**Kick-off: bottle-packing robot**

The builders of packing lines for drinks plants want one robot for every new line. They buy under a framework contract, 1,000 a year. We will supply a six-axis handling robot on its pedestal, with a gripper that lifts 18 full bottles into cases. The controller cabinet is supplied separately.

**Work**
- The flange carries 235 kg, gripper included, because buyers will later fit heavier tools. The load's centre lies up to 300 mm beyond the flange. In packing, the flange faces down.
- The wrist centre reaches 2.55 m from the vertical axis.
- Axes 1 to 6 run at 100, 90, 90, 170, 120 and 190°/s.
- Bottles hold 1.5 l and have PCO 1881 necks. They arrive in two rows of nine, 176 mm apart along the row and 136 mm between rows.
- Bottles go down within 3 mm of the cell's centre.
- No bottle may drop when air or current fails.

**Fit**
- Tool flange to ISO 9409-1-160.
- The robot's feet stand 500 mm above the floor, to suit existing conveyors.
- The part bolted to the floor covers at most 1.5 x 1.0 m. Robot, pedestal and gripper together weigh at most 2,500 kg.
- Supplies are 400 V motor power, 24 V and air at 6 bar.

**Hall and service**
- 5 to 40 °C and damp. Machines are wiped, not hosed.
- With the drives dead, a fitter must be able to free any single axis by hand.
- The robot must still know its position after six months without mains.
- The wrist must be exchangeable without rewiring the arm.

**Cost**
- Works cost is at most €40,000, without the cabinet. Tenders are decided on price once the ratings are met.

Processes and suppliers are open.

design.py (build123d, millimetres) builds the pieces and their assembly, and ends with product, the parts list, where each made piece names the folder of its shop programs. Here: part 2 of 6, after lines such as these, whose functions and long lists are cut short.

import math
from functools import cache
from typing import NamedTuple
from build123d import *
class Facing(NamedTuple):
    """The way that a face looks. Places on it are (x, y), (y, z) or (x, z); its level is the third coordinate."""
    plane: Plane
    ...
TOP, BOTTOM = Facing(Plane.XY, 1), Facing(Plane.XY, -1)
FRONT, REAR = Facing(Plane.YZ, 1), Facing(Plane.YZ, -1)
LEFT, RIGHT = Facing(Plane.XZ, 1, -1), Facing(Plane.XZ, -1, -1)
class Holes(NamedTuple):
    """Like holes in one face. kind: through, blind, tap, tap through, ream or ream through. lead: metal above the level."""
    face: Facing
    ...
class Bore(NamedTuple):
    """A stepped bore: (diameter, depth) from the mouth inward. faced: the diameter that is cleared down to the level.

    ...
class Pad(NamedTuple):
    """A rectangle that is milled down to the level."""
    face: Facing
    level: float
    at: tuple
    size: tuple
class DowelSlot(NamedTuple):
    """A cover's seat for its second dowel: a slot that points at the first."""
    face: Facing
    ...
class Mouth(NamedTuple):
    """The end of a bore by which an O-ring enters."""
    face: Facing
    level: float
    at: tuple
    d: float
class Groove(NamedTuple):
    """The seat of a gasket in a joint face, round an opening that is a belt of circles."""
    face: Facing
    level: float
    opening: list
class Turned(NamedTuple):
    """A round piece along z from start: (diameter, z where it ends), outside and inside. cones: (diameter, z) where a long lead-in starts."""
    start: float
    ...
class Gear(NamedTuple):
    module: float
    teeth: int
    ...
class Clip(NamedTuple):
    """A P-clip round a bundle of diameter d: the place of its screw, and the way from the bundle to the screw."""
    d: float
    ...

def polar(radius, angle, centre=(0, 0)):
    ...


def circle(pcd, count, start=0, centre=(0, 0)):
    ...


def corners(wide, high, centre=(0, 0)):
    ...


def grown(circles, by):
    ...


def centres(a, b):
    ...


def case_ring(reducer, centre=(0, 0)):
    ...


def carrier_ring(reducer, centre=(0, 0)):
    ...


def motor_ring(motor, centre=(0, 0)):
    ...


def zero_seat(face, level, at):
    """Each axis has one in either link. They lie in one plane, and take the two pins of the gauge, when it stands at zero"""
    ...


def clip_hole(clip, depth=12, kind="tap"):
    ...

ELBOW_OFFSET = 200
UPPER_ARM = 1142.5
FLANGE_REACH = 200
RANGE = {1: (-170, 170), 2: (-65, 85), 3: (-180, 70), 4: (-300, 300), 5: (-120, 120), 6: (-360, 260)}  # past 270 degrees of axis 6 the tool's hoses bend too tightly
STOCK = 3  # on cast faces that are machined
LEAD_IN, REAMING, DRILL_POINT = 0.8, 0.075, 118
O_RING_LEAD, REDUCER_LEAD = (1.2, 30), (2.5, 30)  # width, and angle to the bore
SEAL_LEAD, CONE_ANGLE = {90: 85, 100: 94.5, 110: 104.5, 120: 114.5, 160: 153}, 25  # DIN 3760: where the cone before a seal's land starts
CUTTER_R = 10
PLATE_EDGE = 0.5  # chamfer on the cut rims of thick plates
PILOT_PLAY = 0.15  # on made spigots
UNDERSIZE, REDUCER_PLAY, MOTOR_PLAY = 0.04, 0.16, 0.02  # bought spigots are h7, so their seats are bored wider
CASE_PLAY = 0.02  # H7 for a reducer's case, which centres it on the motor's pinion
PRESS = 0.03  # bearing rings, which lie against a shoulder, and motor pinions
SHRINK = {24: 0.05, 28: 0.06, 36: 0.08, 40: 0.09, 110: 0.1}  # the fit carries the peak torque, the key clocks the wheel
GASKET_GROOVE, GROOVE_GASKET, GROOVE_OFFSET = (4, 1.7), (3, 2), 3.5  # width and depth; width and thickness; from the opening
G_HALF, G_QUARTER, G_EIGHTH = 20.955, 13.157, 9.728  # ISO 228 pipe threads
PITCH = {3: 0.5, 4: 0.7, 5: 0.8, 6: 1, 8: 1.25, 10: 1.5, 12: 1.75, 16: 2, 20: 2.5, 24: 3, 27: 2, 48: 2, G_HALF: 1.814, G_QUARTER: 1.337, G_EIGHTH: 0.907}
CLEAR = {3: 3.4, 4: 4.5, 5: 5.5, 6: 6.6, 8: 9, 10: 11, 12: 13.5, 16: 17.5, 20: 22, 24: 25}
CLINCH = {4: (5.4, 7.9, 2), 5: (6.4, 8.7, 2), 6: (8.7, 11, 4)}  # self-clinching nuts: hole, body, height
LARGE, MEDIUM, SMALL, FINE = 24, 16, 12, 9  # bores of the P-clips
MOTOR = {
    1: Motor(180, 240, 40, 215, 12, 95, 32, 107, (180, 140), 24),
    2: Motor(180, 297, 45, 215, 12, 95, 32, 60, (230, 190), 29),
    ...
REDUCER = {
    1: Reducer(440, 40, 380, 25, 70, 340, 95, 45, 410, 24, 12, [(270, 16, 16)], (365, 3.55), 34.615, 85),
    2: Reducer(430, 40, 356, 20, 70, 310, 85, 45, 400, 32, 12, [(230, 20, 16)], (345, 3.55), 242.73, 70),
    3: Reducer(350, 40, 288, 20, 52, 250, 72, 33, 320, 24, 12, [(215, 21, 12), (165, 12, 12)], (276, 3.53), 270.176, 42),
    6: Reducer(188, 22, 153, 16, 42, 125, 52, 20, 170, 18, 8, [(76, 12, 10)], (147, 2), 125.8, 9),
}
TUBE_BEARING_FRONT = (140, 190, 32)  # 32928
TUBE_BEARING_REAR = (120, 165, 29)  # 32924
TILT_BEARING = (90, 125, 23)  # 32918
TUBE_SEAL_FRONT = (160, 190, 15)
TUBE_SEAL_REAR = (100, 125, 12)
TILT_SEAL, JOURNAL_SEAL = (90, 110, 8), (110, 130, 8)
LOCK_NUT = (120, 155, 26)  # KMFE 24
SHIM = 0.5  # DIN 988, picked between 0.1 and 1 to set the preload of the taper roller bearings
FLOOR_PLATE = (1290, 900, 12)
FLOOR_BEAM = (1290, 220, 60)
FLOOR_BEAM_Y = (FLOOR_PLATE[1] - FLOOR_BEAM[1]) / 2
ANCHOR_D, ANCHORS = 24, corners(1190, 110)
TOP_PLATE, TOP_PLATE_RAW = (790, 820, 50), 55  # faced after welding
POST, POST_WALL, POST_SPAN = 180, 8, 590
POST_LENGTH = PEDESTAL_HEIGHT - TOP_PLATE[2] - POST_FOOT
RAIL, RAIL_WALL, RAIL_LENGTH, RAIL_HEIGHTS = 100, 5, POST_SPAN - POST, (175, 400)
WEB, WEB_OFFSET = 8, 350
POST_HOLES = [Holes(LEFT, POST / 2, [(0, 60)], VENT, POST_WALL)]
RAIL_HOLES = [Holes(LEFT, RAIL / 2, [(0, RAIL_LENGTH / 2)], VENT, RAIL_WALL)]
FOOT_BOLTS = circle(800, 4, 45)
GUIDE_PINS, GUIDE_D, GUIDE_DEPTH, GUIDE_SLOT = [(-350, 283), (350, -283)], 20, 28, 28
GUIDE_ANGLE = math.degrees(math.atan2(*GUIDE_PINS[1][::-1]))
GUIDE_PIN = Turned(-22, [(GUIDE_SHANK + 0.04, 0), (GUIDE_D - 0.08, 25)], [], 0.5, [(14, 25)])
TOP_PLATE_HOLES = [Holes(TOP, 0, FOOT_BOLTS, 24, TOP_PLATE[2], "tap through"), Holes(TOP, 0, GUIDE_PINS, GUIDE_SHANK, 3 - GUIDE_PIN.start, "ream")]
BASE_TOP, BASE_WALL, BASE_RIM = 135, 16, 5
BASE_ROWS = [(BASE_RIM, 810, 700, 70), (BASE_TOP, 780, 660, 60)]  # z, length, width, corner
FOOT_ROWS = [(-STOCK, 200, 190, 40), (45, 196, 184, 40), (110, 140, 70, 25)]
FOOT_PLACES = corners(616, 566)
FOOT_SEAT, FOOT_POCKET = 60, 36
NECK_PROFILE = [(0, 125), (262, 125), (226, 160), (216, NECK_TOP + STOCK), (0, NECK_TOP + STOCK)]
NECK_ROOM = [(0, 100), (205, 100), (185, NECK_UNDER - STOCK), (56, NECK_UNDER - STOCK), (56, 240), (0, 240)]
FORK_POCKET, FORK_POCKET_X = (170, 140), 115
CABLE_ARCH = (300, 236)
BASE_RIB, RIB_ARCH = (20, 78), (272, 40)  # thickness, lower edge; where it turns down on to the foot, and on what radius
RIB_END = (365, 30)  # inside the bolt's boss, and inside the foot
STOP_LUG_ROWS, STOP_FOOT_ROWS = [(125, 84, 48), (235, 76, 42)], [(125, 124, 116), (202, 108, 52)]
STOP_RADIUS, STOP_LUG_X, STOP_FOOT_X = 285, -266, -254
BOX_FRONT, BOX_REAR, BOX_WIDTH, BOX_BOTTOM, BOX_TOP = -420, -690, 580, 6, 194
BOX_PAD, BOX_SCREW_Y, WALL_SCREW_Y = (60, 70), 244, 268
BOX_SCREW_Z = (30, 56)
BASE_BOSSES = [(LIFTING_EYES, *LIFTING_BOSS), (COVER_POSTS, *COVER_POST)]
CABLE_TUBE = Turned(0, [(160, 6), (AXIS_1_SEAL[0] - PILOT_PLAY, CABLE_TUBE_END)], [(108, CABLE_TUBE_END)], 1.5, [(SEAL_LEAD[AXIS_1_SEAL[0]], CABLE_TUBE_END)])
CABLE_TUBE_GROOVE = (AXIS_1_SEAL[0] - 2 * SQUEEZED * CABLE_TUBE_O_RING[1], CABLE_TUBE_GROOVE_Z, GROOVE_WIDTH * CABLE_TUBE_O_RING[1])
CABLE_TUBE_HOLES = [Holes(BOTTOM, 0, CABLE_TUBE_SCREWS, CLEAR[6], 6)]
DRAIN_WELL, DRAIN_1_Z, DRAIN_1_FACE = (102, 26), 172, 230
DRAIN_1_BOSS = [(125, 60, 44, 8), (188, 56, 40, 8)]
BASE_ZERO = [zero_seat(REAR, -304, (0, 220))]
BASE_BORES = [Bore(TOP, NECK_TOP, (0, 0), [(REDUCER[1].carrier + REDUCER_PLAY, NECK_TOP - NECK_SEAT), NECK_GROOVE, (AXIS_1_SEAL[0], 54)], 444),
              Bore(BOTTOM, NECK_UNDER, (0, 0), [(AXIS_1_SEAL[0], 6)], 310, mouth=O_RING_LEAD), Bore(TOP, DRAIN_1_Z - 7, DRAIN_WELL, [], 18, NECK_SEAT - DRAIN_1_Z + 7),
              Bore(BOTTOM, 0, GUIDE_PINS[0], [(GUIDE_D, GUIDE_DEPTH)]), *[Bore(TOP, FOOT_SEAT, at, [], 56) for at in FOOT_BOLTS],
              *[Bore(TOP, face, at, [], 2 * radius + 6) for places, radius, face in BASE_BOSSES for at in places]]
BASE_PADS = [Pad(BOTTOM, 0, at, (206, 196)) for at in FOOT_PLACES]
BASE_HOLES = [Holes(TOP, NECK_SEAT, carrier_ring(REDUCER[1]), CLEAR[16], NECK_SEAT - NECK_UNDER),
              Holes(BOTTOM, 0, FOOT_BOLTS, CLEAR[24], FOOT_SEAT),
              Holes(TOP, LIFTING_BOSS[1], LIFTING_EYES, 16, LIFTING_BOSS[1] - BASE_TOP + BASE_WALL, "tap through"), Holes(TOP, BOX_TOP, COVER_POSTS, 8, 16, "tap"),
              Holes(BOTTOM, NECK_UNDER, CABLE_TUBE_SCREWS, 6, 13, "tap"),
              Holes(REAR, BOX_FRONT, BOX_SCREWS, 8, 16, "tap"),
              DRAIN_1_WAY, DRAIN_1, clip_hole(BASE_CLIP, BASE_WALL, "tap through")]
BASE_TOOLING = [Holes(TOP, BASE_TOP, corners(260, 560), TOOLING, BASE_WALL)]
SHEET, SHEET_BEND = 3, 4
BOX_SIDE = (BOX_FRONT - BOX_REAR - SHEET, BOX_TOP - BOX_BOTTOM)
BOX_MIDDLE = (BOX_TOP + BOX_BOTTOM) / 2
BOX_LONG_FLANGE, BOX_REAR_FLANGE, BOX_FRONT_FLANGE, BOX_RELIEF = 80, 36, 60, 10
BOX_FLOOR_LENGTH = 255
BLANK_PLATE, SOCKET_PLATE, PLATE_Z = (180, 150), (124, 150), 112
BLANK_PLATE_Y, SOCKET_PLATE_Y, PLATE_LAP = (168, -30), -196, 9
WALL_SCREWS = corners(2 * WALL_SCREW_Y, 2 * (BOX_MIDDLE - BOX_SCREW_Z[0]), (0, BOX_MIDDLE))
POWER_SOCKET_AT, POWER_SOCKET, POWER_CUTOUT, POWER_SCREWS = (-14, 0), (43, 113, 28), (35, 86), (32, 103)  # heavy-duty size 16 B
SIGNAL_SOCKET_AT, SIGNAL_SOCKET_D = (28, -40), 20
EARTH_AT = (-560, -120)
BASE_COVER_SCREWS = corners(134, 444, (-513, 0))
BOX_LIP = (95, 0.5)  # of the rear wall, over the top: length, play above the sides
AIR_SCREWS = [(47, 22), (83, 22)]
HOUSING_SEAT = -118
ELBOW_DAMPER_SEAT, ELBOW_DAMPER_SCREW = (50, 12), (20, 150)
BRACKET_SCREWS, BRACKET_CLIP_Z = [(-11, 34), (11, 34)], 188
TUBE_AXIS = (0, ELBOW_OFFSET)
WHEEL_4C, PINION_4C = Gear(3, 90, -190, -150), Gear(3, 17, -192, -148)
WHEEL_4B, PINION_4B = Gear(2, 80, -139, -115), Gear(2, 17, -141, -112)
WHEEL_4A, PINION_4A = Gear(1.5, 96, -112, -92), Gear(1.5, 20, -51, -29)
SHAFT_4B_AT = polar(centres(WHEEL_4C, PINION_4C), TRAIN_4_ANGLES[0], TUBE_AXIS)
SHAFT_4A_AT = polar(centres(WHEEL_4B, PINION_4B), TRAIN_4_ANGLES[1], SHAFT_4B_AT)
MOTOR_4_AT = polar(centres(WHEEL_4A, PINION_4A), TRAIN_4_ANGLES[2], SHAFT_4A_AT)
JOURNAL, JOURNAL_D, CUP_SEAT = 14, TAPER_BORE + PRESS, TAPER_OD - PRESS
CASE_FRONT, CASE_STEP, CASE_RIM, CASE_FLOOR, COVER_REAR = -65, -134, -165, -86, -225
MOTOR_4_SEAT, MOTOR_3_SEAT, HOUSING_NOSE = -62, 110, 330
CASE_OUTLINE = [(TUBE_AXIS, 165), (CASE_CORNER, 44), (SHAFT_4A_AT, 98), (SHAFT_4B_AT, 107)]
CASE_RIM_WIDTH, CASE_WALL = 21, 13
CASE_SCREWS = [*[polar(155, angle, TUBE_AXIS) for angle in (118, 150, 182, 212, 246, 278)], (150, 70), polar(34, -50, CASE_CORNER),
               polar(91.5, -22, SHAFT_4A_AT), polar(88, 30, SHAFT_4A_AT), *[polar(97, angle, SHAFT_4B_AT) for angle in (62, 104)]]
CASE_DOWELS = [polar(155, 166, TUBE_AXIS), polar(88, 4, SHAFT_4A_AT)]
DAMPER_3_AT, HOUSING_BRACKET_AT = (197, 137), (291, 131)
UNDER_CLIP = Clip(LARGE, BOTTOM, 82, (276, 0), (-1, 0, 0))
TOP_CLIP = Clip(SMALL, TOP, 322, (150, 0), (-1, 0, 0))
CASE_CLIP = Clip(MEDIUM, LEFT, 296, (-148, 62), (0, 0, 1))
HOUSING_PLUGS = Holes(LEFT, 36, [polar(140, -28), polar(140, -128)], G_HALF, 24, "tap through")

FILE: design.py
HOUSING_BRACKET_SCREWS = [(HOUSING_BRACKET_AT[0] + x, HOUSING_BRACKET_AT[1] + z) for x, z in BRACKET_SCREWS]
HOUSING_HOLES = [Holes(RIGHT, HOUSING_SEAT, case_ring(REDUCER[3]), 12, 22, "tap"),
                 Holes(RIGHT, HOUSING_SEAT + ELBOW_DAMPER_SEAT[1], [DAMPER_3_AT], ELBOW_DAMPER_SCREW[0], 31, "tap"),
                 Holes(RIGHT, HOUSING_SEAT, HOUSING_BRACKET_SCREWS, 6, 14, "tap"),
                 Holes(LEFT, MOTOR_3_SEAT, motor_ring(MOTOR[3]), 10, 23, "tap through"),
                 Holes(FRONT, MOTOR_4_SEAT, motor_ring(MOTOR[4], MOTOR_4_AT), 10, 16.5, "tap"),
                 Holes(REAR, CASE_RIM, CASE_SCREWS, 6, 12, "tap"), Holes(REAR, CASE_RIM, CASE_DOWELS, 8, 10, "ream"),
                 clip_hole(UNDER_CLIP), clip_hole(TOP_CLIP), clip_hole(CASE_CLIP), HOUSING_PLUGS]
COVER_CROWN = [(TUBE_AXIS, 132), ((215, 160), 30), (SHAFT_4A_AT, 44), (SHAFT_4B_AT, 64)]
COVER_FACE, COVER_SHOULDER, COVER_BOSS = CASE_RIM, -186, -198
COVER_GROOVE = Groove(FRONT, COVER_FACE, grown(CASE_OUTLINE, -CASE_RIM_WIDTH))
COVER_POCKETS = [[(100, 186), (96, 168), (196, 139), (203, 170)], [(92, 158), (80, 138), (116, 110), (168, 125)]]  # leave ribs beside the guide ring
GUIDE_RING_SCREWS = circle(152, 3, 90)
GUIDE_RING = (176, 78, 18)
CABLE_POST, CABLE_POST_AT = Turned(0, [(12, 30), (24, 42), (44, 80)], [], 1.5), CASE_SCREWS[5]  # keeps the cable loop off the elbow
CABLE_POST_HOLES = [Holes(TOP, CABLE_POST.outer[-1][1], [(0, 0)], CLEAR[6], CABLE_POST.outer[-1][1])]
COVER_PLUGS = Holes(REAR, COVER_REAR + 1, [(62, 310), (70, 112)], G_HALF, 14, "tap through")
GEAR_COVER_BORES = [*[Bore(FRONT, COVER_BOSS, at, [(CUP_SEAT, 13.25 + SHIM), (38, 16)], 72) for at in (SHAFT_4A_AT, SHAFT_4B_AT)],
                    Bore(REAR, COVER_REAR + 1, TUBE_AXIS, [(TUBE_SEAL_REAR[1], 13), (112, 28)], 180, mouth=O_RING_LEAD),
                    *[Bore(REAR, COVER_PLUGS.level, at, [], 30) for at in COVER_PLUGS.at],
                    *[Bore(REAR, COVER_SHOULDER, at, [], 13, 22) for at in CASE_SCREWS]]
GEAR_COVER_HOLES = [Holes(FRONT, COVER_FACE, CASE_SCREWS, CLEAR[6], COVER_FACE - COVER_SHOULDER + 2), Holes(FRONT, COVER_FACE, CASE_DOWELS[1:], 8, 10, "ream"),
                    Holes(REAR, COVER_REAR + 1, [(y, z + ELBOW_OFFSET) for y, z in GUIDE_RING_SCREWS], 6, 13, "tap"), COVER_PLUGS]
GEAR_COVER_SLOT = DowelSlot(FRONT, COVER_FACE, CASE_DOWELS[::-1], 8, 11)
WRIST_FACE = -430  # from the wrist centre
TUBE_END, TUBE_FLANGE, TUBE_R, TUBE_PILOT = UPPER_ARM + WRIST_FACE, (210, 25), 82, 150
TUBE_BEARING_X, TUBE_THREAD, TUBE_TAIL = (-59, 276), (-110, -86), -222
TUBE_SHOULDER = TUBE_BEARING_X[1] + TUBE_BEARING_FRONT[2]
TUBE_SEATS = Turned(TUBE_TAIL, [(TUBE_SEAL_REAR[0], -198), (110 + SHRINK[110], WHEEL_4C.end), (116, TUBE_THREAD[0]), (LOCK_NUT[0], TUBE_THREAD[1]),
                                (TUBE_BEARING_REAR[0] + PRESS, -55), (130, 272), (TUBE_BEARING_FRONT[0] + PRESS, TUBE_SHOULDER), (TUBE_SEAL_FRONT[0], 336)], [], 1,
                    [(SEAL_LEAD[TUBE_SEAL_REAR[0]], TUBE_TAIL), (SEAL_LEAD[TUBE_SEAL_FRONT[0]], TUBE_SHOULDER)])
TUBE_CORE = [(0, -290), (38, -290), (38, -150), (44, -50), (53, -20), (53, 320), (71, 360), (71, 660), (62, 690), (62, 780), (0, 780)]
WRIST_SCREWS, WRIST_DOWEL = circle(186, 12, 15), [(0, -93)]
TUBE_HATCH_X, TUBE_HATCH_FACE, TUBE_HATCH, TUBE_WINDOW = 520, -84, (160, 84), (116, 60)
TUBE_HATCH_SCREWS = [(-69, 0), (69, 0)]
TUBE_CLIP_SPACER, TUBE_CLIP_BOSS = (10, 14, 35), (11, -66)  # across flats, depth of its threads, length; radius, inner face
TUBE_CLIP = Clip(MEDIUM, LEFT, TUBE_CLIP_BOSS[1] + TUBE_CLIP_SPACER[2], (TUBE_HATCH_X - 100, 14), (0, 0, 1))
SPACER_SCREW_SEAT = Bore(RIGHT, TUBE_HATCH_FACE, TUBE_CLIP.at, [], 28)
TUBE_ZERO = [zero_seat(TOP, TUBE_R, (354, 0))]
TOOL_CLIP = Clip(SMALL, TOP, 88, (630, 0), (-1, 0, 0))
TUBE_HOLES = [Holes(FRONT, TUBE_END, WRIST_SCREWS, CLEAR[12], TUBE_FLANGE[1]), Holes(FRONT, TUBE_END, WRIST_DOWEL, 10, 12, "ream"),
              Holes(RIGHT, TUBE_HATCH_FACE, [(TUBE_HATCH_X + x, z) for x, z in TUBE_HATCH_SCREWS], 6, 15, "tap through"), clip_hole(TOOL_CLIP, 19, "tap through"),
              Holes(RIGHT, TUBE_HATCH_FACE, [TUBE_CLIP.at], CLEAR[6], TUBE_CLIP_BOSS[1] - TUBE_HATCH_FACE), *TUBE_ZERO]

# ---------------------------------------------------------------- wrist; gears along -y
# At the rated torque the flanks of the three stages bear 1300, 1160 and 780 MPa.
WHEEL_5C, PINION_5C = Gear(3, 55, 121, 163, -0.3, 25), Gear(3, 16, 121, 165, 0.3, 25)
WHEEL_5B, PINION_5B = Gear(2, 84, 165, 187, -0.3, 25), Gear(2, 15, 142, 188, 0.3, 25)
WHEEL_5A, PINION_5A = Gear(1, 129, 124, 142), Gear(1, 19, 120, 143)
SHAFT_5B_AT = (-centres(WHEEL_5C, PINION_5C), 0)
SHAFT_5A_AT = (SHAFT_5B_AT[0] - centres(WHEEL_5B, PINION_5B), 0)
MOTOR_5_AT = (SHAFT_5A_AT[0] - centres(WHEEL_5A, PINION_5A), 0)
SHAFT_5_SHOULDERS = INNER_5, OUTER_5 = 119, 190
SHAFT_5A = Turned(INNER_5 - JOURNAL, [(JOURNAL_D, INNER_5), (24 + SHRINK[24], PINION_5B.start), (PINION_5B.tip, PINION_5B.end), (24, OUTER_5), (JOURNAL_D, OUTER_5 + JOURNAL)])
SHAFT_5B = Turned(INNER_5 - JOURNAL, [(JOURNAL_D, INNER_5), (27, PINION_5C.start), (PINION_5C.tip, PINION_5C.end), (40 + SHRINK[40], WHEEL_5B.end), (27, OUTER_5),
                                      (JOURNAL_D, OUTER_5 + JOURNAL)])
PINION_5_SHANK = (14, 24)
MOTOR_PINION_5 = Turned(PINION_5A.start - PINION_5_SHANK[1], [(PINION_5_SHANK[0] + PRESS, PINION_5A.start), (PINION_5A.tip, PINION_5A.end)], [], 0.3)
WHEELS = {"4A": (WHEEL_4A, 28, 14), "4B": (WHEEL_4B, 36, 20), "4C": (WHEEL_4C, 110, 36), "5A": (WHEEL_5A, 24, 14), "5B": (WHEEL_5B, 40, 20)}  # gear, bore, key
# Three studs in these threads draw wheel 4C off the tube with 80 kN, which opens the way to the lock nut and the front seal
PULLER_HOLES = [Holes(BOTTOM, WHEEL_4C.start, circle(170, 3, 60), 16, WHEEL_4C.end - WHEEL_4C.start, "tap through")]
FORK_GAP, FORK_BOSS, FORK_BOSS_R, FORK_THROAT = 96, 80, 74, -181
GEAR_CHEEK, CABLE_CHEEK, CHEEK_FLOOR = -150, 135, 118
CHEEK_NOSE, CHEEK_WAIST, CHEEK_TAIL = ((0, 0), 105), ((-312, 0), 103), ((-386, 0), 38)
CHEEK = [CHEEK_NOSE, CHEEK_WAIST, CHEEK_TAIL, CHEEK_WAIST]
CHEEK_POCKET = [((0, 0), 90), ((-290, 0), 88)]
WRIST_ROWS = [(-408, -104, 104, 104, 100), (-375, -122, 114, 103, 80), (-330, -138, 126, 101, 48), (-260, -140, 128, 100, 40), (FORK_THROAT, -140, 128, 99, 40)]  # x, right, left, half height, corner
MOTOR_5_ROOM = [((-214, 66), 22), ((-335, 44), 44), ((-335, -44), 44), ((-214, -66), 22)]
CHEEK_SCREWS = [*[polar(97.5, angle) for angle in (-50, 0, 50)], *corners(100, 193, (-100, 0)), *corners(110, 191, (-205, 0))[1:3], (-387, 35), (-387, -35)]
GEAR_RIM = (-6, -6, 0)  # the gear cheek stands out at nose and waist, for its gasket's groove
GEAR_LID_SCREWS = [*[polar(103, angle) for angle in (-50, 0, 50)], *corners(100, 204, (-100, 0)), *corners(110, 202, (-215, 0))[1:3], *CHEEK_SCREWS[-2:]]
CHEEK_DOWELS = [(-205, 101), (-100, -102)]
WRIST_CLIP = Clip(FINE, LEFT, CHEEK_FLOOR, (-172, 62), (0, 0, 1))
# The case of reducer 6 meets a damper a degree beyond each end of axis 5. Its slanted seat leaves the turning disc room for the stroke.
WRIST_DAMPER, WRIST_DAMPER_PLATE, WRIST_DAMPER_PITCH = (30, 60, 18), (30, 100, 4), 80  # length, width, height; between its screws
WRIST_STOPS = [Facing(Plane.XY.rotated((0, side * (RANGE[5][1] + 1), 0)), 1, side) for side in (1, -1)]
WRIST_DAMPER_AT, WRIST_DAMPER_SEAT = (139, 0), -REDUCER[6].d / 2 - WRIST_DAMPER[2] - WRIST_DAMPER_PLATE[2]  # outside the path of the hand's clip
WRIST_DAMPER_BOSS = ([(-28, 62, 122, 11), (0, 48, 108, 4)], (6, 0))  # rows of z, length, width, corner; its middle, from the damper's
WRIST_DAMPER_RELIEF = (140, 108, 20)  # takes the throat's edge back to the seat
WRIST_DAMPER_HOLES = [Holes(face, WRIST_DAMPER_SEAT, circle(WRIST_DAMPER_PITCH, 2, 90, WRIST_DAMPER_AT), 8, 14, "tap") for face in WRIST_STOPS]
# The bearing in the cable cheek is packed with grease between two lip seals. Each seal is pressed against a shoulder.
TILT_SEAL_SEAT, JOURNAL_SEAL_SEAT, SEAL_BOSS = 84, 122, (75, 131)  # the boss: radius, face
JOURNAL_CUP_SEAT = Bore(LEFT, JOURNAL_SEAL_SEAT, (0, 0), [(TILT_BEARING[1] - PRESS, JOURNAL_SEAL_SEAT - FORK_GAP)])
WRIST_BORES = [Bore(REAR, WRIST_FACE, (0, 0), [(TUBE_PILOT, 7)], 216),
               Bore(LEFT, SEAL_BOSS[1], (0, 0), [(JOURNAL_SEAL[1], SEAL_BOSS[1] - JOURNAL_SEAL_SEAT)], 2 * SEAL_BOSS[0] + 6, mouth=O_RING_LEAD),
               JOURNAL_CUP_SEAT,
               Bore(RIGHT, 2 - CHEEK_FLOOR, (0, 0), [(TILT_BEARING[1] - PRESS, CHEEK_FLOOR - 2 - FORK_GAP)], 134),
               *[Bore(face, side * FORK_GAP, (0, 0), [(TILT_SEAL[1], FORK_GAP - TILT_SEAL_SEAT)], mouth=O_RING_LEAD) for face, side in ((LEFT, 1), (RIGHT, -1))],
               *[Bore(RIGHT, 2 - CHEEK_FLOOR, at, [(CUP_SEAT, 12.25), (38, 14)], 56) for at in (SHAFT_5A_AT, SHAFT_5B_AT)],
               Bore(RIGHT, 2 - CHEEK_FLOOR, MOTOR_5_AT, [(MOTOR[5].pilot + MOTOR_PLAY, 24)], 100)]
WRIST_MOUTH = Mouth(LEFT, -FORK_GAP, MOTOR_5_AT, MOTOR[5].pilot + MOTOR_PLAY)
WRIST_ZERO = [zero_seat(TOP, CHEEK_NOSE[1], (0, 107))]
WRIST_PADS = [Pad(LEFT, -FORK_GAP, MOTOR_5_AT, (142, 142))]
WRIST_HOLES = [Holes(REAR, WRIST_FACE, WRIST_SCREWS, 12, 29, "tap"), Holes(REAR, WRIST_FACE, WRIST_DOWEL, 10, 14, "ream"),
               Holes(RIGHT, GEAR_CHEEK, GEAR_LID_SCREWS, 8, 18, "tap"), Holes(RIGHT, GEAR_CHEEK, CHEEK_DOWELS, 8, 12, "ream"),
               Holes(LEFT, CABLE_CHEEK, CHEEK_SCREWS, 6, 14, "tap"),
               Holes(RIGHT, -CHEEK_FLOOR, motor_ring(MOTOR[5], MOTOR_5_AT), 10, 26, "tap through"), clip_hole(WRIST_CLIP), *WRIST_DAMPER_HOLES]
# covers: (distance from the joint face, how far the outline is drawn in at nose, waist and tail)
GEAR_LID_ROWS = [(0, *GEAR_RIM), (19, -5, -5, 1), (23, 3, 3, 4), (44, 8, 8, 16), (56, 24, 32, 44), (63, 60, 62, 76)]
GEAR_LID_ROOM = [(OUTER_5 + GEAR_CHEEK, 1.6)]  # depth, how far the pocket is drawn in
GEAR_LID_RELIEF = ((-418, 0, 11), 26, 29, 60)  # thins the tail: place, radius below and above, height
GEAR_LID_GROOVE = Groove(BOTTOM, 0, CHEEK_POCKET)
CABLE_LID_ROWS = [(0, 0, 0, 0), (10, 1, 1, 1), (22, 9, 8, 14), (30, 26, 18, 30), (33, 50, 34, 48)]
CABLE_LID_ROOM = [(15, 2), (27, 26)]
LID_SCREW_SEAT, GEAR_LID_SCREW_SEAT = 9, 14
GEAR_LID_PLUGS = Holes(TOP, GEAR_LID_ROWS[-1][0] - 1, [(-10, 0), (-285, 0)], G_QUARTER, 24, "tap through")
LID_BORES = [Bore(TOP, LID_SCREW_SEAT, at, [], 12, 30) for at in CHEEK_SCREWS]
GEAR_LID_BORES = [*[Bore(TOP, GEAR_LID_SCREW_SEAT, at, [], 15, 42) for at in GEAR_LID_SCREWS],
                  *[Bore(BOTTOM, GEAR_LID_ROOM[0][0] + 2, at, [(CUP_SEAT, 13.25 + SHIM), (38, 15)], 56) for at in (SHAFT_5A_AT, SHAFT_5B_AT)],
                  *[Bore(TOP, GEAR_LID_PLUGS.level, at, [], 22) for at in GEAR_LID_PLUGS.at]]
LID_HOLES = [Holes(BOTTOM, 0, CHEEK_SCREWS, CLEAR[6], LID_SCREW_SEAT)]
GEAR_LID_HOLES = [Holes(BOTTOM, 0, GEAR_LID_SCREWS, CLEAR[8], GEAR_LID_SCREW_SEAT), Holes(BOTTOM, 0, CHEEK_DOWELS[:1], 8, 12, "ream"), GEAR_LID_PLUGS]
GEAR_LID_SLOT = DowelSlot(BOTTOM, 0, CHEEK_DOWELS, 8, 13)
TILT_REAR, TILT_SIZE, TILT_ROOM, TILT_SIDE, TILT_HUB_SEAT, MOTOR_6_SEAT = -50, 140, 108, 77, 73, 60
TILT_FACE = FLANGE_REACH - 30 - REDUCER[6].reach
TILT_BELL = [(0, 50), (68, 50), (76, 78), (94, 92), (94, TILT_FACE + STOCK), (0, TILT_FACE + STOCK)]
TILT_BELL_ROOM = [(0, 80), (60, 80), (72, 98), (72, 160), (0, 160)]
# A hub's spigot passes under the seal's lip, and a cone lifts the lip on to its land, over which the bearing slides to its seat
TILT_PILOT = SEAL_LEAD[TILT_SEAL[0]]
TILT_SPIGOT, TILT_LAND = (TILT_PILOT - UNDERSIZE, TILT_SIDE + 1), (TILT_SEAL[0] - UNDERSIZE, FORK_GAP - 2)
TILT_WHEEL = Turned(TILT_HUB_SEAT, [TILT_SPIGOT, TILT_LAND, (TILT_BEARING[0] + PRESS, 119), (102, WHEEL_5C.start), (WHEEL_5C.tip, WHEEL_5C.end)],
                    [(0, 135), (120, WHEEL_5C.end)], cones=[TILT_SPIGOT])
TILT_WHEEL_SCREWS, TILT_WHEEL_DOWEL = circle(66, 8, 22.5), [(14, 0)]
FRICTION_DISC = (84, 0.1)  # between wheel and hand, whose seat is bored deeper by its thickness; without it the screws hold 1800 N m
TILT_WHEEL_HOLES = [Holes(BOTTOM, TILT_HUB_SEAT, TILT_WHEEL_SCREWS, CLEAR[12], 62), Holes(BOTTOM, TILT_HUB_SEAT, TILT_WHEEL_DOWEL, 10, 15, "ream")]
JOURNAL_SCREW_SEAT, JOURNAL_END = 124, 132
TILT_JOURNAL = Turned(TILT_HUB_SEAT, [TILT_SPIGOT, TILT_LAND, (TILT_BEARING[0] + PRESS, 119 + SHIM), (JOURNAL_SEAL[0], JOURNAL_END)],
                      [(48, JOURNAL_SCREW_SEAT), (84, JOURNAL_END)], 1, [TILT_SPIGOT, (SEAL_LEAD[JOURNAL_SEAL[0]], JOURNAL_END)])
TILT_JOURNAL_SCREWS = circle(68, 8, 22.5)
TILT_JOURNAL_HOLES = [Holes(BOTTOM, TILT_HUB_SEAT, TILT_JOURNAL_SCREWS, CLEAR[8], JOURNAL_SCREW_SEAT - TILT_HUB_SEAT)]
LEAD_BUSH, LEAD_BUSH_Y = (9, 48, 12), 92  # grips the leads of motor 6 in the journal: bore, outside, length
MOTOR_CAP_SCREWS = corners(70, 127)
HAND_CLIP = Clip(SMALL, BOTTOM, -97, (106, 0), (1, 0, 0))
TILT_PLUG = Holes(TOP, 90, [(87, 0)], G_EIGHTH, 30, "tap through")  # fills and drains axis 6
TILT_BORES = [Bore(FRONT, TILT_FACE, (0, 0), [(REDUCER[6].pilot + CASE_PLAY, 18)], 194, mouth=O_RING_LEAD), Bore(FRONT, 78, (0, 0), [(MOTOR[6].pilot + MOTOR_PLAY, 22)], 90),
              Bore(RIGHT, -TILT_SIDE, (0, 0), [(TILT_PILOT, 4 + FRICTION_DISC[1])], 106),
              Bore(LEFT, TILT_SIDE, (0, 0), [(TILT_PILOT, 4), (48, 25)], 106), Bore(TOP, TILT_PLUG.level, TILT_PLUG.at[0], [], 16, 6)]
TILT_MOUTH = Mouth(REAR, MOTOR_6_SEAT, (0, 0), MOTOR[6].pilot + MOTOR_PLAY)
TILT_ZERO = [zero_seat(TOP, TILT_SIZE / 2, (0, 38)), zero_seat(TOP, 94, (109, 0))]
TILT_PADS = [Pad(REAR, TILT_REAR, (0, 0), (146, 146)), Pad(REAR, MOTOR_6_SEAT, (0, 0), (103, 103))]
TILT_HOLES = [Holes(FRONT, TILT_FACE, case_ring(REDUCER[6]), 8, 19, "tap"), Holes(REAR, MOTOR_6_SEAT, motor_ring(MOTOR[6]), 8, 12, "tap"),
              Holes(RIGHT, -TILT_HUB_SEAT, TILT_WHEEL_SCREWS, 12, 20, "tap through"), Holes(RIGHT, -TILT_HUB_SEAT, TILT_WHEEL_DOWEL, 10, 10, "ream"),
              Holes(LEFT, TILT_HUB_SEAT, TILT_JOURNAL_SCREWS, 8, 20, "tap through"), Holes(REAR, TILT_REAR, MOTOR_CAP_SCREWS, 5, 12, "tap"), clip_hole(HAND_CLIP), TILT_PLUG]
MOTOR_CAP_ROWS, MOTOR_CAP_FLANGE, MOTOR_CAP_WALL = [(0, 117, 22), (77, 113, 22)], 6, 4
MOTOR_CAP_HOLES = [Holes(BOTTOM, 0, MOTOR_CAP_SCREWS, CLEAR[5], MOTOR_CAP_FLANGE)]
# tool flange to ISO 9409-1-160-11-M12; z = 0 is its face
TURNING_DISC = Turned(-35, [(140, -24), (200, 0)], [(REDUCER[6].carrier + REDUCER_PLAY, -30), (0, -8), (100, 0)], 1)
TOOL_RING = circle(160, 12)
DISC_SCREW_SEAT = -19
DISC_ZERO = [zero_seat(REAR, -TURNING_DISC.outer[-1][0] / 2, (0, -12))]
TURNING_DISC_BORES = [Bore(TOP, DISC_SCREW_SEAT, at, [], 17.5, 11) for at in carrier_ring(REDUCER[6])]
TURNING_DISC_HOLES = [Holes(TOP, DISC_SCREW_SEAT, carrier_ring(REDUCER[6]), CLEAR[10], 11), Holes(TOP, 0, TOOL_RING[1:], 12, 24, "tap through"),
                      Holes(TOP, 0, TOOL_RING[:1], 12, 15, "ream")]

# ---------------------------------------------------------------- gripper: z = 0 is the flange, y runs along the beam
ADAPTER = Turned(-15, [(200, 0), (100 - PILOT_PLAY, 6)], [(60, 6)], 1)
ADAPTER_SCREWS = [TOOL_RING[k] for k in (2, 4, 8, 10)]  # a key reaches these between the manifold and the middle station
ADAPTER_DOWELS = TOOL_RING[3::6]  # locate the beam, and are reamed through both pieces at once
ADAPTER_HOLES = [Holes(TOP, 0, ADAPTER_SCREWS, CLEAR[12], 15), Holes(TOP, 0, TOOL_RING[:1], 12, 15, "ream through"), Holes(TOP, 0, ADAPTER_DOWELS, 10, 15, "ream through")]
BEAM, BEAM_WALL = (200, 1494, 80), 6
BEAM_UNDER = ADAPTER.start - BEAM[2]
HEAD_PITCH, HEAD_COUNT, ROW_X = 176, 9, 68
STATIONS = [HEAD_PITCH * (k - (HEAD_COUNT - 1) / 2) for k in range(HEAD_COUNT)]
HEADS = [(side * ROW_X, y) for y in STATIONS for side in (-1, 1)]
HEAD_SPACER, CARRIER_SCREW_Y = (35, 70, 18), 28
HEAD_SPACER_HOLES = [Holes(TOP, HEAD_SPACER[2], [(0, side * CARRIER_SCREW_Y) for side in (-1, 1)], CLEAR[6], HEAD_SPACER[2])]
CARRIER_SCREWS = [(x, y + side * CARRIER_SCREW_Y) for x, y in HEADS for side in (-1, 1)]
CARRIER = (200, 70, 10)
CARRIER_UNDER = BEAM_UNDER - HEAD_SPACER[2] - CARRIER[2]
STEM, STEM_SPAN = (7, 13, 130), 50
STEMS = [(x + side * STEM_SPAN / 2, y) for x, y in HEADS for side in (-1, 1)]
CARRIER_HOLES = [Holes(TOP, CARRIER[2], [*corners(2 * ROW_X, 2 * CARRIER_SCREW_Y), *[(x, 0) for x, _ in STEMS[:4]]], CLEAR[6], CARRIER[2])]
GRIPPER_BODY, GRIPPER_TOP = (70, 40, 96), CARRIER_UNDER - STEM[2]
GRIPPER_CYLINDER, GRIPPER_PORT, FITTING = (36, 104), (22, 20), (9, 16)  # diameter and height; reach and height; diameter and height
FEED_FITTING_D = 12  # for the 6 mm hose
GRIPPER_WINDOW, GRIPPER_PIN = ((0, -28), 30, 26), (10, -62)  # in both faces of the body: place and size; diameter and height
JAW_PIVOT, JAW, JAW_PIN, JAW_OPEN = (20, -84), (12, 16, 44), 6, 16
# Bottle neck PCO 1881: a closed pair of fingers goes round neck and cap, and shuts the 33 mm ring in a groove with a flat ledge
BOTTLE_AT, NECK_LIP, CAP_LIP = (-JAW_PIVOT[0], 0), (26.4, -68, -64), (30.6, -61, -55)  # bore, z from and to
FINGER = [(6, -22), (14, -22), (14, -58), (6, NECK_LIP[1]), (-15, NECK_LIP[1]), (-15, NECK_LIP[2]), (-3, NECK_LIP[2]),
          (-3, CAP_LIP[1]), (-12, CAP_LIP[1]), (-12, CAP_LIP[2]), (0, CAP_LIP[2]), (0, -JAW[2]), (6, -JAW[2])]
# A jaw gets half the spring's force at 20 mm, less 15 % of friction. A full 1.5 l bottle asks 1.1 N m at the rated speeds, 2.1 at 1.5 g.
JAW_TORQUE = (2.4, 2.8)  # closed and open; N m
FINGER_WIDTH, FINGER_SCREW_Z = 30, -34
FINGER_HOLES = [Holes(FRONT, 14, [(0, FINGER_SCREW_Z)], CLEAR[5], 8)]
MANIFOLD, MANIFOLD_BORE = (44, 1470, 16), 8.8
MANIFOLD_SCREWS = [(side * 15, y) for side, y in ((1, -616), (-1, -264), (1, 264), (-1, 616))]
MANIFOLD_PORTS = [(0, y + (-1 if y > 0 else 1) * (60 + math.copysign(9, x))) for x, y in HEADS]
VALVE, VALVE_AT, FEED_AT = (36, 110, 28), (62, -660), (0, -585)
VALVE_SCREWS = [(VALVE_AT[0] + side * 11, VALVE_AT[1] + side * 16) for side in (-1, 1)]
MANIFOLD_HOLES = [Holes(BOTTOM, -MANIFOLD[2], MANIFOLD_SCREWS, CLEAR[6], MANIFOLD[2]), Holes(BOTTOM, -MANIFOLD[2], [*MANIFOLD_PORTS, FEED_AT], 5, 5, "tap through"),
                  *[Holes(face, side * MANIFOLD[1] / 2, [(0, -MANIFOLD[2] / 2)], G_EIGHTH, 11, "tap") for face, side in ((LEFT, 1), (RIGHT, -1))]]
BEAM_CLIP = Clip(SMALL, TOP, 0, (-25, -140), (0.7, 0.7, 0))
BEAM_HOLES = [Holes(TOP, 0, ADAPTER_SCREWS, CLEAR[12], BEAM_WALL), Holes(BOTTOM, -BEAM[2], ADAPTER_SCREWS, 19, BEAM_WALL),
              Holes(TOP, 0, VALVE_SCREWS, 4, BEAM_WALL, "tap through"), Holes(BOTTOM, -BEAM[2], CARRIER_SCREWS + MANIFOLD_SCREWS, 6, BEAM_WALL, "tap through"),
              Holes(TOP, 0, ADAPTER_DOWELS, 10, BEAM_WALL, "ream through"), clip_hole(BEAM_CLIP, BEAM_WALL, "tap through")]

# ---------------------------------------------------------------- cables and their clips
MOTOR_WIRE = {1: 2.5, 2: 2.5, 3: 2.5, 4: 1.5, 5: 1, 6: 0.75}  # mm2
CABLE_D = {"4x2.5": 10.1, "4x1.5": 8.5, "4x1": 7.5, "4x0.75": 6.9, "4x2x0.14": 4.4, "3x2x0.14": 4, "3x2x0.25": 4.8}  # screened cables
MOTOR_AMPS = {1: 8.5, 2: 10.5, 3: 9.5, 4: 6, 5: 6, 6: 3.5}
HOSE_BORE = {4: 2.5, 6: 4, 8: 5}
CORE_COLOURS = ("white", "brown", "green", "yellow", "grey", "pink", "blue", "red")
CLIP_NAMES = {LARGE: "Large clip", MEDIUM: "Medium clip", SMALL: "Small clip", FINE: "Wrist clip"}


# ================================================================ features that many pieces have
UP = (Align.CENTER, Align.CENTER, Align.MIN)
DOWN = (Align.CENTER, Align.CENTER, Align.MAX)


def seats(face, level, places):
    return [face.seat(level, at) for at in places]


def tap_drill(d):
    return round(round((d - PITCH[d]) / 0.05) * 0.05, 2)


def cut_holes(patterns):
    """Drills, reams and taps the piece that is being built."""
    cutters = []
    for holes in patterns:
        points = [(0, holes.lead), (holes.d / 2, holes.lead), (holes.d / 2, -holes.depth)]
        if holes.kind == "tap":
            points += [(tap_drill(holes.d) / 2, -holes.depth - run_out) for run_out in (0, 2 * PITCH[holes.d])]
        pointed = holes.kind in ("ream", "blind")
        if pointed:
            points[-1] = (holes.d / 2, -holes.depth - 1)
        point = points[-1][0] / math.tan(math.radians(DRILL_POINT / 2)) if pointed else 0
        cutter = spun([*points, (0, points[-1][1] - point)])
        cutters += [place * cutter for place in seats(holes.face, holes.level, holes.at)]
    if cutters:
        add(cutters, mode=Mode.SUBTRACT)


def cut_bores(bores):
    """Faces and bores the piece that is being built; each mouth gets a lead-in."""
    cutters = []
    for bore in bores:
        points = [(0, bore.lead), (bore.faced / 2, bore.lead), (bore.faced / 2, 0)] if bore.faced else [(0, 0)]
        floor, (width, angle) = 0, bore.mouth or (LEAD_IN, 45)
        for k, (d, depth) in enumerate(bore.steps):
            points += [(d / 2, -floor)] if k else [(d / 2 + width, 0), (d / 2, -width / math.tan(math.radians(angle)))]
            points.append((d / 2, -depth))
            floor = depth
        cutters.append(bore.face.seat(bore.level, bore.at) * spun([*points, (0, -floor)]))
    if cutters:
        add(cutters, mode=Mode.SUBTRACT)


def cut_pads(pads):
    add([slab(patch(pad.at, *pad.size, CUTTER_R), pad.face, pad.level, pad.level + pad.face.out * (STOCK + 1)) for pad in pads], mode=Mode.SUBTRACT)


def cut_slot(slot):
    add(slab(belt([(at, slot.d / 2) for at in slot.ends]), slot.face, slot.level, slot.level - slot.face.out * slot.depth), mode=Mode.SUBTRACT)


def cut_mouth(mouth):
    width, angle = O_RING_LEAD
    radius, depth = mouth.d / 2, width / math.tan(math.radians(angle))
    add(mouth.face.seat(mouth.level, mouth.at) * spun([(0, 0), (radius + width, 0), (radius - width, -2 * depth), (0, -2 * depth)]), mode=Mode.SUBTRACT)


def cut_groove(groove):
    width, depth = GASKET_GROOVE
    add(slab(band(groove, width), groove.face, groove.level, groove.level - groove.face.out * depth), mode=Mode.SUBTRACT)


def spun(profile, blend=0):
    """A body of revolution about z from (radius, z) points; blend rounds the corners between its two end faces."""
    with BuildPart() as body:
        with BuildSketch(Plane.XZ) as half:
            with BuildLine():
                Polyline(*profile, close=True)
            make_face()
            if blend:
                ends = (profile[0][1], profile[-1][1])
                fillet([v for v in half.vertices() if v.X > 1 and min(abs(v.Y - z) for z in ends) > 0.1], blend)
        revolve(axis=Axis.Z)
    return body.part


def slab(outline, face, start, end, edge=0):
    """An outline drawn on a face and extruded between two levels, with both rims rounded."""
    with BuildPart() as body:
        with BuildSketch(face.sketch(start)):
            add(outline)
        extrude(amount=end - start, dir=face.normal * face.out)
        if edge:
            ends = body.faces().sort_by(Axis((0, 0, 0), face.normal))
            fillet([*ends[0].edges(), *ends[-1].edges()], edge)
    return body.part


def rounded(points, radius):
    with BuildSketch() as outline:
        with BuildLine():
            Polyline(*points, close=True)
        make_face()
        if radius:
            fillet(outline.vertices(), radius)
    return outline.sketch


def patch(at, wide, high, radius):
    with BuildSketch() as outline:
        with Locations(at):
            RectangleRounded(wide, high, radius)
    return outline.sketch


def tangents(circles):
    """For circles listed anticlockwise: the angles at which a belt round them meets and leaves each."""
    leaves = [math.degrees(math.atan2(b[1] - a[1], b[0] - a[0]) - math.acos((ra - rb) / math.dist(a, b)))
              for (a, ra), (b, rb) in zip(circles, circles[1:] + circles[:1])]
    return [(leaves[k - 1], leaves[k - 1] + (leaves[k] - leaves[k - 1]) % 360) for k in range(len(circles))]


def belt(circles):
    """The outline that a belt takes round circles (centre, radius)."""
    arcs = [[polar(radius, angle, centre) for angle in (a, (a + b) / 2, b)] for (centre, radius), (a, b) in zip(circles, tangents(circles))]
    with BuildSketch() as outline:
        with BuildLine():
            for arc, following in zip(arcs, arcs[1:] + arcs[:1]):
                ThreePointArc(*arc)
                Line(arc[2], following[0])
        make_face()
    return outline.sketch


def band(groove, width):
    """A strip along the middle of a gasket's groove."""
    with BuildSketch() as strip:
        add(belt(grown(groove.opening, GROOVE_OFFSET + width / 2)))
        add(belt(grown(groove.opening, GROOVE_OFFSET - width / 2)), mode=Mode.SUBTRACT)
    return strip.sketch


def contour(start, steps, edge, inside=False, cones=()):
    """The (radius, z) points along stepped diameters, with each outer corner chamfered, or led in by its cone."""
    sign, points = -1 if inside else 1, []
    radii, feet = [d / 2 for d, _ in steps], {z: d / 2 for d, z in cones}
    beyond = math.inf if inside else 0

    def corner(r, neighbour, z, inward):
        if not r or sign * (r - neighbour) <= edge:
            return [(r, z)]
        if z in feet:
            return [(feet[z], z), (r, z + inward * (r - feet[z]) / math.tan(math.radians(CONE_ANGLE)))]
        return [(r - sign * edge, z), (r, z + inward * edge)]

    for before, r, after, z0, (_, z1) in zip([beyond, *radii], radii, [*radii[1:], beyond], [start, *(z for _, z in steps)], steps):
        points += corner(r, before, z0, 1) + corner(r, after, z1, -1)[::-1]
    return list(dict.fromkeys(points))


def turned(piece):
    inner = piece.inner or [(0, piece.outer[-1][1])]
    return spun(contour(piece.start, piece.outer, piece.edge, cones=piece.cones) + contour(piece.start, inner, piece.edge, True)[::-1])


def turned_piece(piece, holes=(), bores=(), grooves=()):
    with BuildPart() as body:
        add(turned(piece))
        for d, z, width in grooves:
            with Locations((0, 0, z - width / 2)):
                add(sleeve(d, 2 * d, width), mode=Mode.SUBTRACT)
        cut_bores(bores)
        cut_holes(holes)
    return body.part


def sleeve(bore, outside, length):
    with BuildPart() as ring:
        with BuildSketch():
            Circle(outside / 2)
            Circle(bore / 2, mode=Mode.SUBTRACT)
        extrude(amount=length)
    return ring.part

def teeth(gear):
    """The outline of a spur gear with involute teeth, the first of them on +x."""
    pressure, pitch_r = math.radians(gear.pressure_angle), gear.module * gear.teeth / 2
    base, root, tip = pitch_r * math.cos(pressure), gear.tip / 2 - 2.25 * gear.module, gear.tip / 2
    thick = gear.module * (math.pi / 2 + 2 * gear.shift * math.tan(pressure)) - gear.thinned

    def half(r):
        roll = math.acos(min(base / r, 1))
        return math.degrees(thick / (2 * pitch_r) + math.tan(pressure) - pressure - math.tan(roll) + roll)

    low = base if base > root + 0.05 else root
    arcs = [(0, 0.1, 0.3), (0.3, 0.6, 1)] if gear.teeth < 60 else [(0, 0.5, 1)]  # along the flank
    step, edges = 360 / gear.teeth, []
    for k in range(gear.teeth):
        for side in (-1, 1):
            for arc in arcs:
                edges.append(Edge.make_three_point_arc(*[polar(r, k * step + side * half(r)) for r in (low + share * (tip - low) for share in arc)]))
            if low > root:
                edges.append(Edge.make_line(*[polar(r, k * step + side * half(low)) for r in (root, low)]))
        edges.append(Edge.make_line(polar(tip, k * step - half(tip)), polar(tip, k * step + half(tip))))
        edges.append(Edge.make_line(polar(root, k * step + half(low)), polar(root, (k + 1) * step - half(low))))
    return Face(Wire(edges))


def hollow_section(wide, high, wall):
    with BuildSketch() as section:
        RectangleRounded(wide, high, 2 * wall)
        RectangleRounded(wide - 2 * wall, high - 2 * wall, wall, mode=Mode.SUBTRACT)
    return section.sketch


def bent_strip(first, second, thick, radius, angle=90):
    """The section of a sheet with one bend. The outer faces meet at the origin; one leg runs along +x, the other at the angle."""
    inner = (thick / math.tan(math.radians(angle / 2)), thick)
    end = polar(second, angle)
    with BuildSketch() as section:
        Polygon((0, 0), (first, 0), (first, thick), inner, polar(thick, angle - 90, end), end, align=None)
        fillet(section.vertices().sort_by_distance((*inner, 0))[0], radius)
        fillet(section.vertices().sort_by_distance((0, 0, 0))[0], radius + thick)
    return section.sketch


def flat_piece(outline, thick, holes=()):
    with BuildPart() as plate:
        extrude(outline, thick, dir=(0, 0, 1))
        cut_holes(holes)
    return plate.part


def pierced(outline, places, d, *windows):
    with BuildSketch() as blank:
        add(outline)
        with Locations(*places):
            Circle(d / 2, mode=Mode.SUBTRACT)
        for window in windows:
            add(window, mode=Mode.SUBTRACT)
    return blank.sketch


# ================================================================ pedestal
def floor_plate_blank():
    return pierced(patch((0, 0), *FLOOR_PLATE[:2], 3), [(x, y + side * FLOOR_BEAM_Y) for x, y in ANCHORS for side in (-1, 1)], ANCHOR_D)


def make_floor_plate():
    return flat_piece(floor_plate_blank(), FLOOR_PLATE[2])


FLOOR_BEAM_HOLES = [Holes(TOP, FLOOR_BEAM[2], ANCHORS, ANCHOR_D, FLOOR_BEAM[2])]


def make_floor_beam():
    with BuildPart() as beam:
        Box(*FLOOR_BEAM, align=UP)
        chamfer(beam.edges().group_by(Axis.Z)[-1], PLATE_EDGE)
        cut_holes(FLOOR_BEAM_HOLES)
    return beam.part


def make_post():
    with BuildPart() as post:
        extrude(hollow_section(POST, POST, POST_WALL), POST_LENGTH)
        cut_holes(POST_HOLES)
    return post.part


def make_rail():
    with BuildPart() as rail:
        extrude(hollow_section(RAIL, RAIL, RAIL_WALL), RAIL_LENGTH)
        cut_holes(RAIL_HOLES)
    return rail.part


def web_blank():
    return patch((0, 0), RAIL_LENGTH, POST_LENGTH, 10)


def make_web():
    return flat_piece(web_blank(), WEB)


def top_plate_blank():
    return patch((0, 0), TOP_PLATE[1], TOP_PLATE[0], 20)


def make_top_plate():
    with BuildPart() as plate:
        extrude(top_plate_blank(), -TOP_PLATE[2])
        chamfer(plate.edges().filter_by(Plane.XY), PLATE_EDGE)
        cut_holes(TOP_PLATE_HOLES)
    return plate.part


def make_guide_pin():
    return turned_piece(GUIDE_PIN)


# ================================================================ base
def tapered_block(rows, at=(0, 0), edge=0):
    """A drafted block through rows (z, length, width, corner), its top edge rounded."""
    with BuildPart() as block:
        for z, length, width, corner in rows:
            with BuildSketch(Plane.XY.offset(z)):
                add(patch(at, length, width, corner))
        loft(ruled=True)
        if edge:
            fillet(block.edges().group_by(Axis.Z)[-1], edge)
    return block.part


@cache
def base_skin():
    with BuildPart() as skin:
        add(tapered_block(BASE_ROWS, edge=22))
        add(spun(NECK_PROFILE, 30))
        add(tapered_block(DRAIN_1_BOSS, (DRAIN_1_FACE - DRAIN_1_BOSS[-1][1] / 2, DRAIN_WELL[1]), 3))
        for at in FOOT_PLACES:
            add(tapered_block(FOOT_ROWS, at))
        add(tapered_block([(*row, 8) for row in STOP_LUG_ROWS], (STOP_LUG_X, 0), 4))
        add(tapered_block([(*row, 10) for row in STOP_FOOT_ROWS], (STOP_FOOT_X, 0), 2))
        for places, radius, face in BASE_BOSSES:
            with Locations(*seats(TOP, face + STOCK, places)):
                Cone(radius + 3, radius, face + STOCK - BASE_TOP + 10, align=DOWN)
        for side in (-1, 1):
            add(tapered_block([(BASE_RIM, 70, BOX_PAD[0], 6), (BOX_PAD[1], 66, BOX_PAD[0] - 4, 6)], (BOX_FRONT + 30, side * BOX_SCREW_Y)))
        with Locations(*seats(TOP, FOOT_SEAT + STOCK, FOOT_BOLTS)):
            Cone(FOOT_POCKET - 4, FOOT_POCKET, BASE_TOP - FOOT_SEAT, align=UP, mode=Mode.SUBTRACT)
    return skin.part


def base_rib():
    """From the neck to a bolt's boss. It clears the fork pocket, and then arches down on to the foot."""
    (thick, edge), (start, radius), (boss, sole) = BASE_RIB, RIB_ARCH, RIB_END
    neck, top = NECK_ROOM[1][0], edge + BASE_TOP
    with BuildPart() as rib:
        with BuildSketch(Plane.XZ):
            with BuildLine():
                RadiusArc((start, edge), (start + radius, edge - radius), radius)
                Polyline((start + radius, edge - radius), (start + radius, sole), (boss, sole), (boss, top), (neck, top), (neck, edge), (start, edge))
            make_face()
        extrude(amount=thick / 2, both=True)
    return rib.part


@cache
def base_room():
    (_, *low), (_, *high) = BASE_ROWS
    rows = [(z, length - 2 * BASE_WALL, width - 2 * BASE_WALL, corner - BASE_WALL) for z, (length, width, corner) in ((-10, low), (BASE_TOP - BASE_WALL, high))]
    with BuildPart() as room:
        add(tapered_block(rows, edge=8))
        for at in FOOT_BOLTS:
            add(tapered_block([(-20, 104, 104, 50), (BASE_TOP, 110, 110, 53)], at), mode=Mode.SUBTRACT)
        for at in FOOT_PLACES:
            add(slab(patch(at, 190, 180, 36), TOP, -20, 38, 6), mode=Mode.SUBTRACT)
        with PolarLocations(0, 4, 45):
            add(base_rib(), mode=Mode.SUBTRACT)
        add(spun(NECK_ROOM, 6))
        for side in (-1, 1):
            add(slab(patch((side * FORK_POCKET_X, 0), *FORK_POCKET, 15), LEFT, -360, 360))
        add(slab(patch((0, 0), CABLE_ARCH[0], CABLE_ARCH[1] - 20, 20), FRONT, -415, -340))
        split(bisect_by=Plane.XY.offset(-8))
    return room.part


def make_base():
    with BuildPart() as base:
        add(base_skin())
        add(base_room(), mode=Mode.SUBTRACT)
        split(bisect_by=Plane.YZ.offset(BOX_FRONT))
        cut_pads(BASE_PADS)
        cut_bores(BASE_BORES)
        with BuildSketch(), Locations(GUIDE_PINS[1]):
            SlotOverall(GUIDE_SLOT, GUIDE_D, rotation=GUIDE_ANGLE)
        extrude(amount=GUIDE_DEPTH, mode=Mode.SUBTRACT)
        cut_holes(BASE_HOLES + BASE_ZERO + BASE_TOOLING)
    return base.part


def make_cable_tube():
    return turned_piece(CABLE_TUBE, CABLE_TUBE_HOLES, grooves=[CABLE_TUBE_GROOVE])


BOX_SIDE_X = BOX_FRONT - BOX_SIDE[0] / 2
BOX_SIDE_HOLES = [Holes(FRONT, BOX_SIDE[0] / 2, [(side * (BOX_MIDDLE - z), BOX_WIDTH / 2 - BOX_SCREW_Y) for side in (-1, 1) for z in BOX_SCREW_Z], CLEAR[8], SHEET),
                  Holes(REAR, -BOX_SIDE[0] / 2, [(side * (BOX_MIDDLE - BOX_SCREW_Z[0]), BOX_WIDTH / 2 - WALL_SCREW_Y) for side in (-1, 1)], CLINCH[6][0], SHEET),
                  *[Holes(face, side * BOX_SIDE[1] / 2, [(x - BOX_SIDE_X, BOX_WIDTH / 2 - y) for x, y in BASE_COVER_SCREWS[:2]], CLINCH[6][0], SHEET)
                    for face, side in ((LEFT, 1), (RIGHT, -1))]]
BOX_FLANGES = [(0, *BOX_SIDE, BOX_REAR_FLANGE), (180, *BOX_SIDE, BOX_FRONT_FLANGE), *[(turn, *BOX_SIDE[::-1], BOX_LONG_FLANGE) for turn in (90, 270)]]


def make_box_side():
    """A tray that serves on either side; its flanges point inward."""
    with BuildPart() as side:
        for turn, reach, span, flange in BOX_FLANGES:
            with Locations(Rot(0, 0, turn) * Pos(-reach / 2, 0, 0)):
                add(slab(bent_strip(reach / 2, flange, SHEET, SHEET_BEND), LEFT, BOX_RELIEF - span / 2, span / 2 - BOX_RELIEF))
        cut_holes(BOX_SIDE_HOLES)
    return side.part


def plate_screws(size, at=(0, 0)):
    return corners(size[0] - 2 * PLATE_LAP, size[1] - 2 * PLATE_LAP, at)


BOX_PLATES = [*[(BLANK_PLATE, (y, PLATE_Z)) for y in BLANK_PLATE_Y], (SOCKET_PLATE, (SOCKET_PLATE_Y, PLATE_Z))]
PLATE_SCREWS = [place for size, at in BOX_PLATES for place in plate_screws(size, at)]
BOX_WALL_HOLES = [Holes(REAR, BOX_REAR, WALL_SCREWS, CLEAR[6], SHEET), Holes(REAR, BOX_REAR, PLATE_SCREWS, CLINCH[5][0], SHEET),
                  Holes(REAR, BOX_REAR, AIR_SCREWS, CLINCH[6][0], SHEET), Holes(TOP, BOX_BOTTOM, [EARTH_AT], CLINCH[6][0], SHEET)]


def box_windows():
    return [patch(at, wide - 4 * PLATE_LAP, high - 4 * PLATE_LAP, 6) for (wide, high), at in BOX_PLATES]


def make_box_wall():
    """The rear wall and the floor of the connection box, with a lip over the rear of its top."""
    half, (lip, play) = BOX_SIDE[1] / 2 + SHEET, BOX_LIP
    with BuildPart() as wall:
        for at, first, second in ((Pos(BOX_REAR, 0, BOX_BOTTOM - SHEET), BOX_FLOOR_LENGTH, half),
                                  (Pos(BOX_REAR, 0, BOX_TOP + SHEET + play) * Rot(0, 90, 0), half + play, lip)):
            with Locations(at):
                add(slab(bent_strip(first, second, SHEET, SHEET_BEND), LEFT, -BOX_WIDTH / 2, BOX_WIDTH / 2))
        with BuildSketch(FRONT.sketch(BOX_REAR)):
            add(box_windows())
        extrude(amount=SHEET, mode=Mode.SUBTRACT)
        cut_holes(BOX_WALL_HOLES)
    return wall.part


def blank_plate_blank():
    return pierced(patch((0, 0), *BLANK_PLATE, 4), plate_screws(BLANK_PLATE), CLEAR[5])


def make_blank_plate():
    return flat_piece(blank_plate_blank(), SHEET)


SOCKET_PLATE_HOLES = [Holes(TOP, SHEET, corners(*POWER_SCREWS, POWER_SOCKET_AT), CLINCH[4][0], SHEET)]


def socket_plate_blank():
    plate = pierced(patch((0, 0), *SOCKET_PLATE, 4), plate_screws(SOCKET_PLATE), CLEAR[5], patch(POWER_SOCKET_AT, *POWER_CUTOUT, 3))
    return pierced(plate, [SIGNAL_SOCKET_AT], SIGNAL_SOCKET_D + 0.3)


def make_socket_plate():
    return flat_piece(socket_plate_blank(), SHEET, SOCKET_PLATE_HOLES)
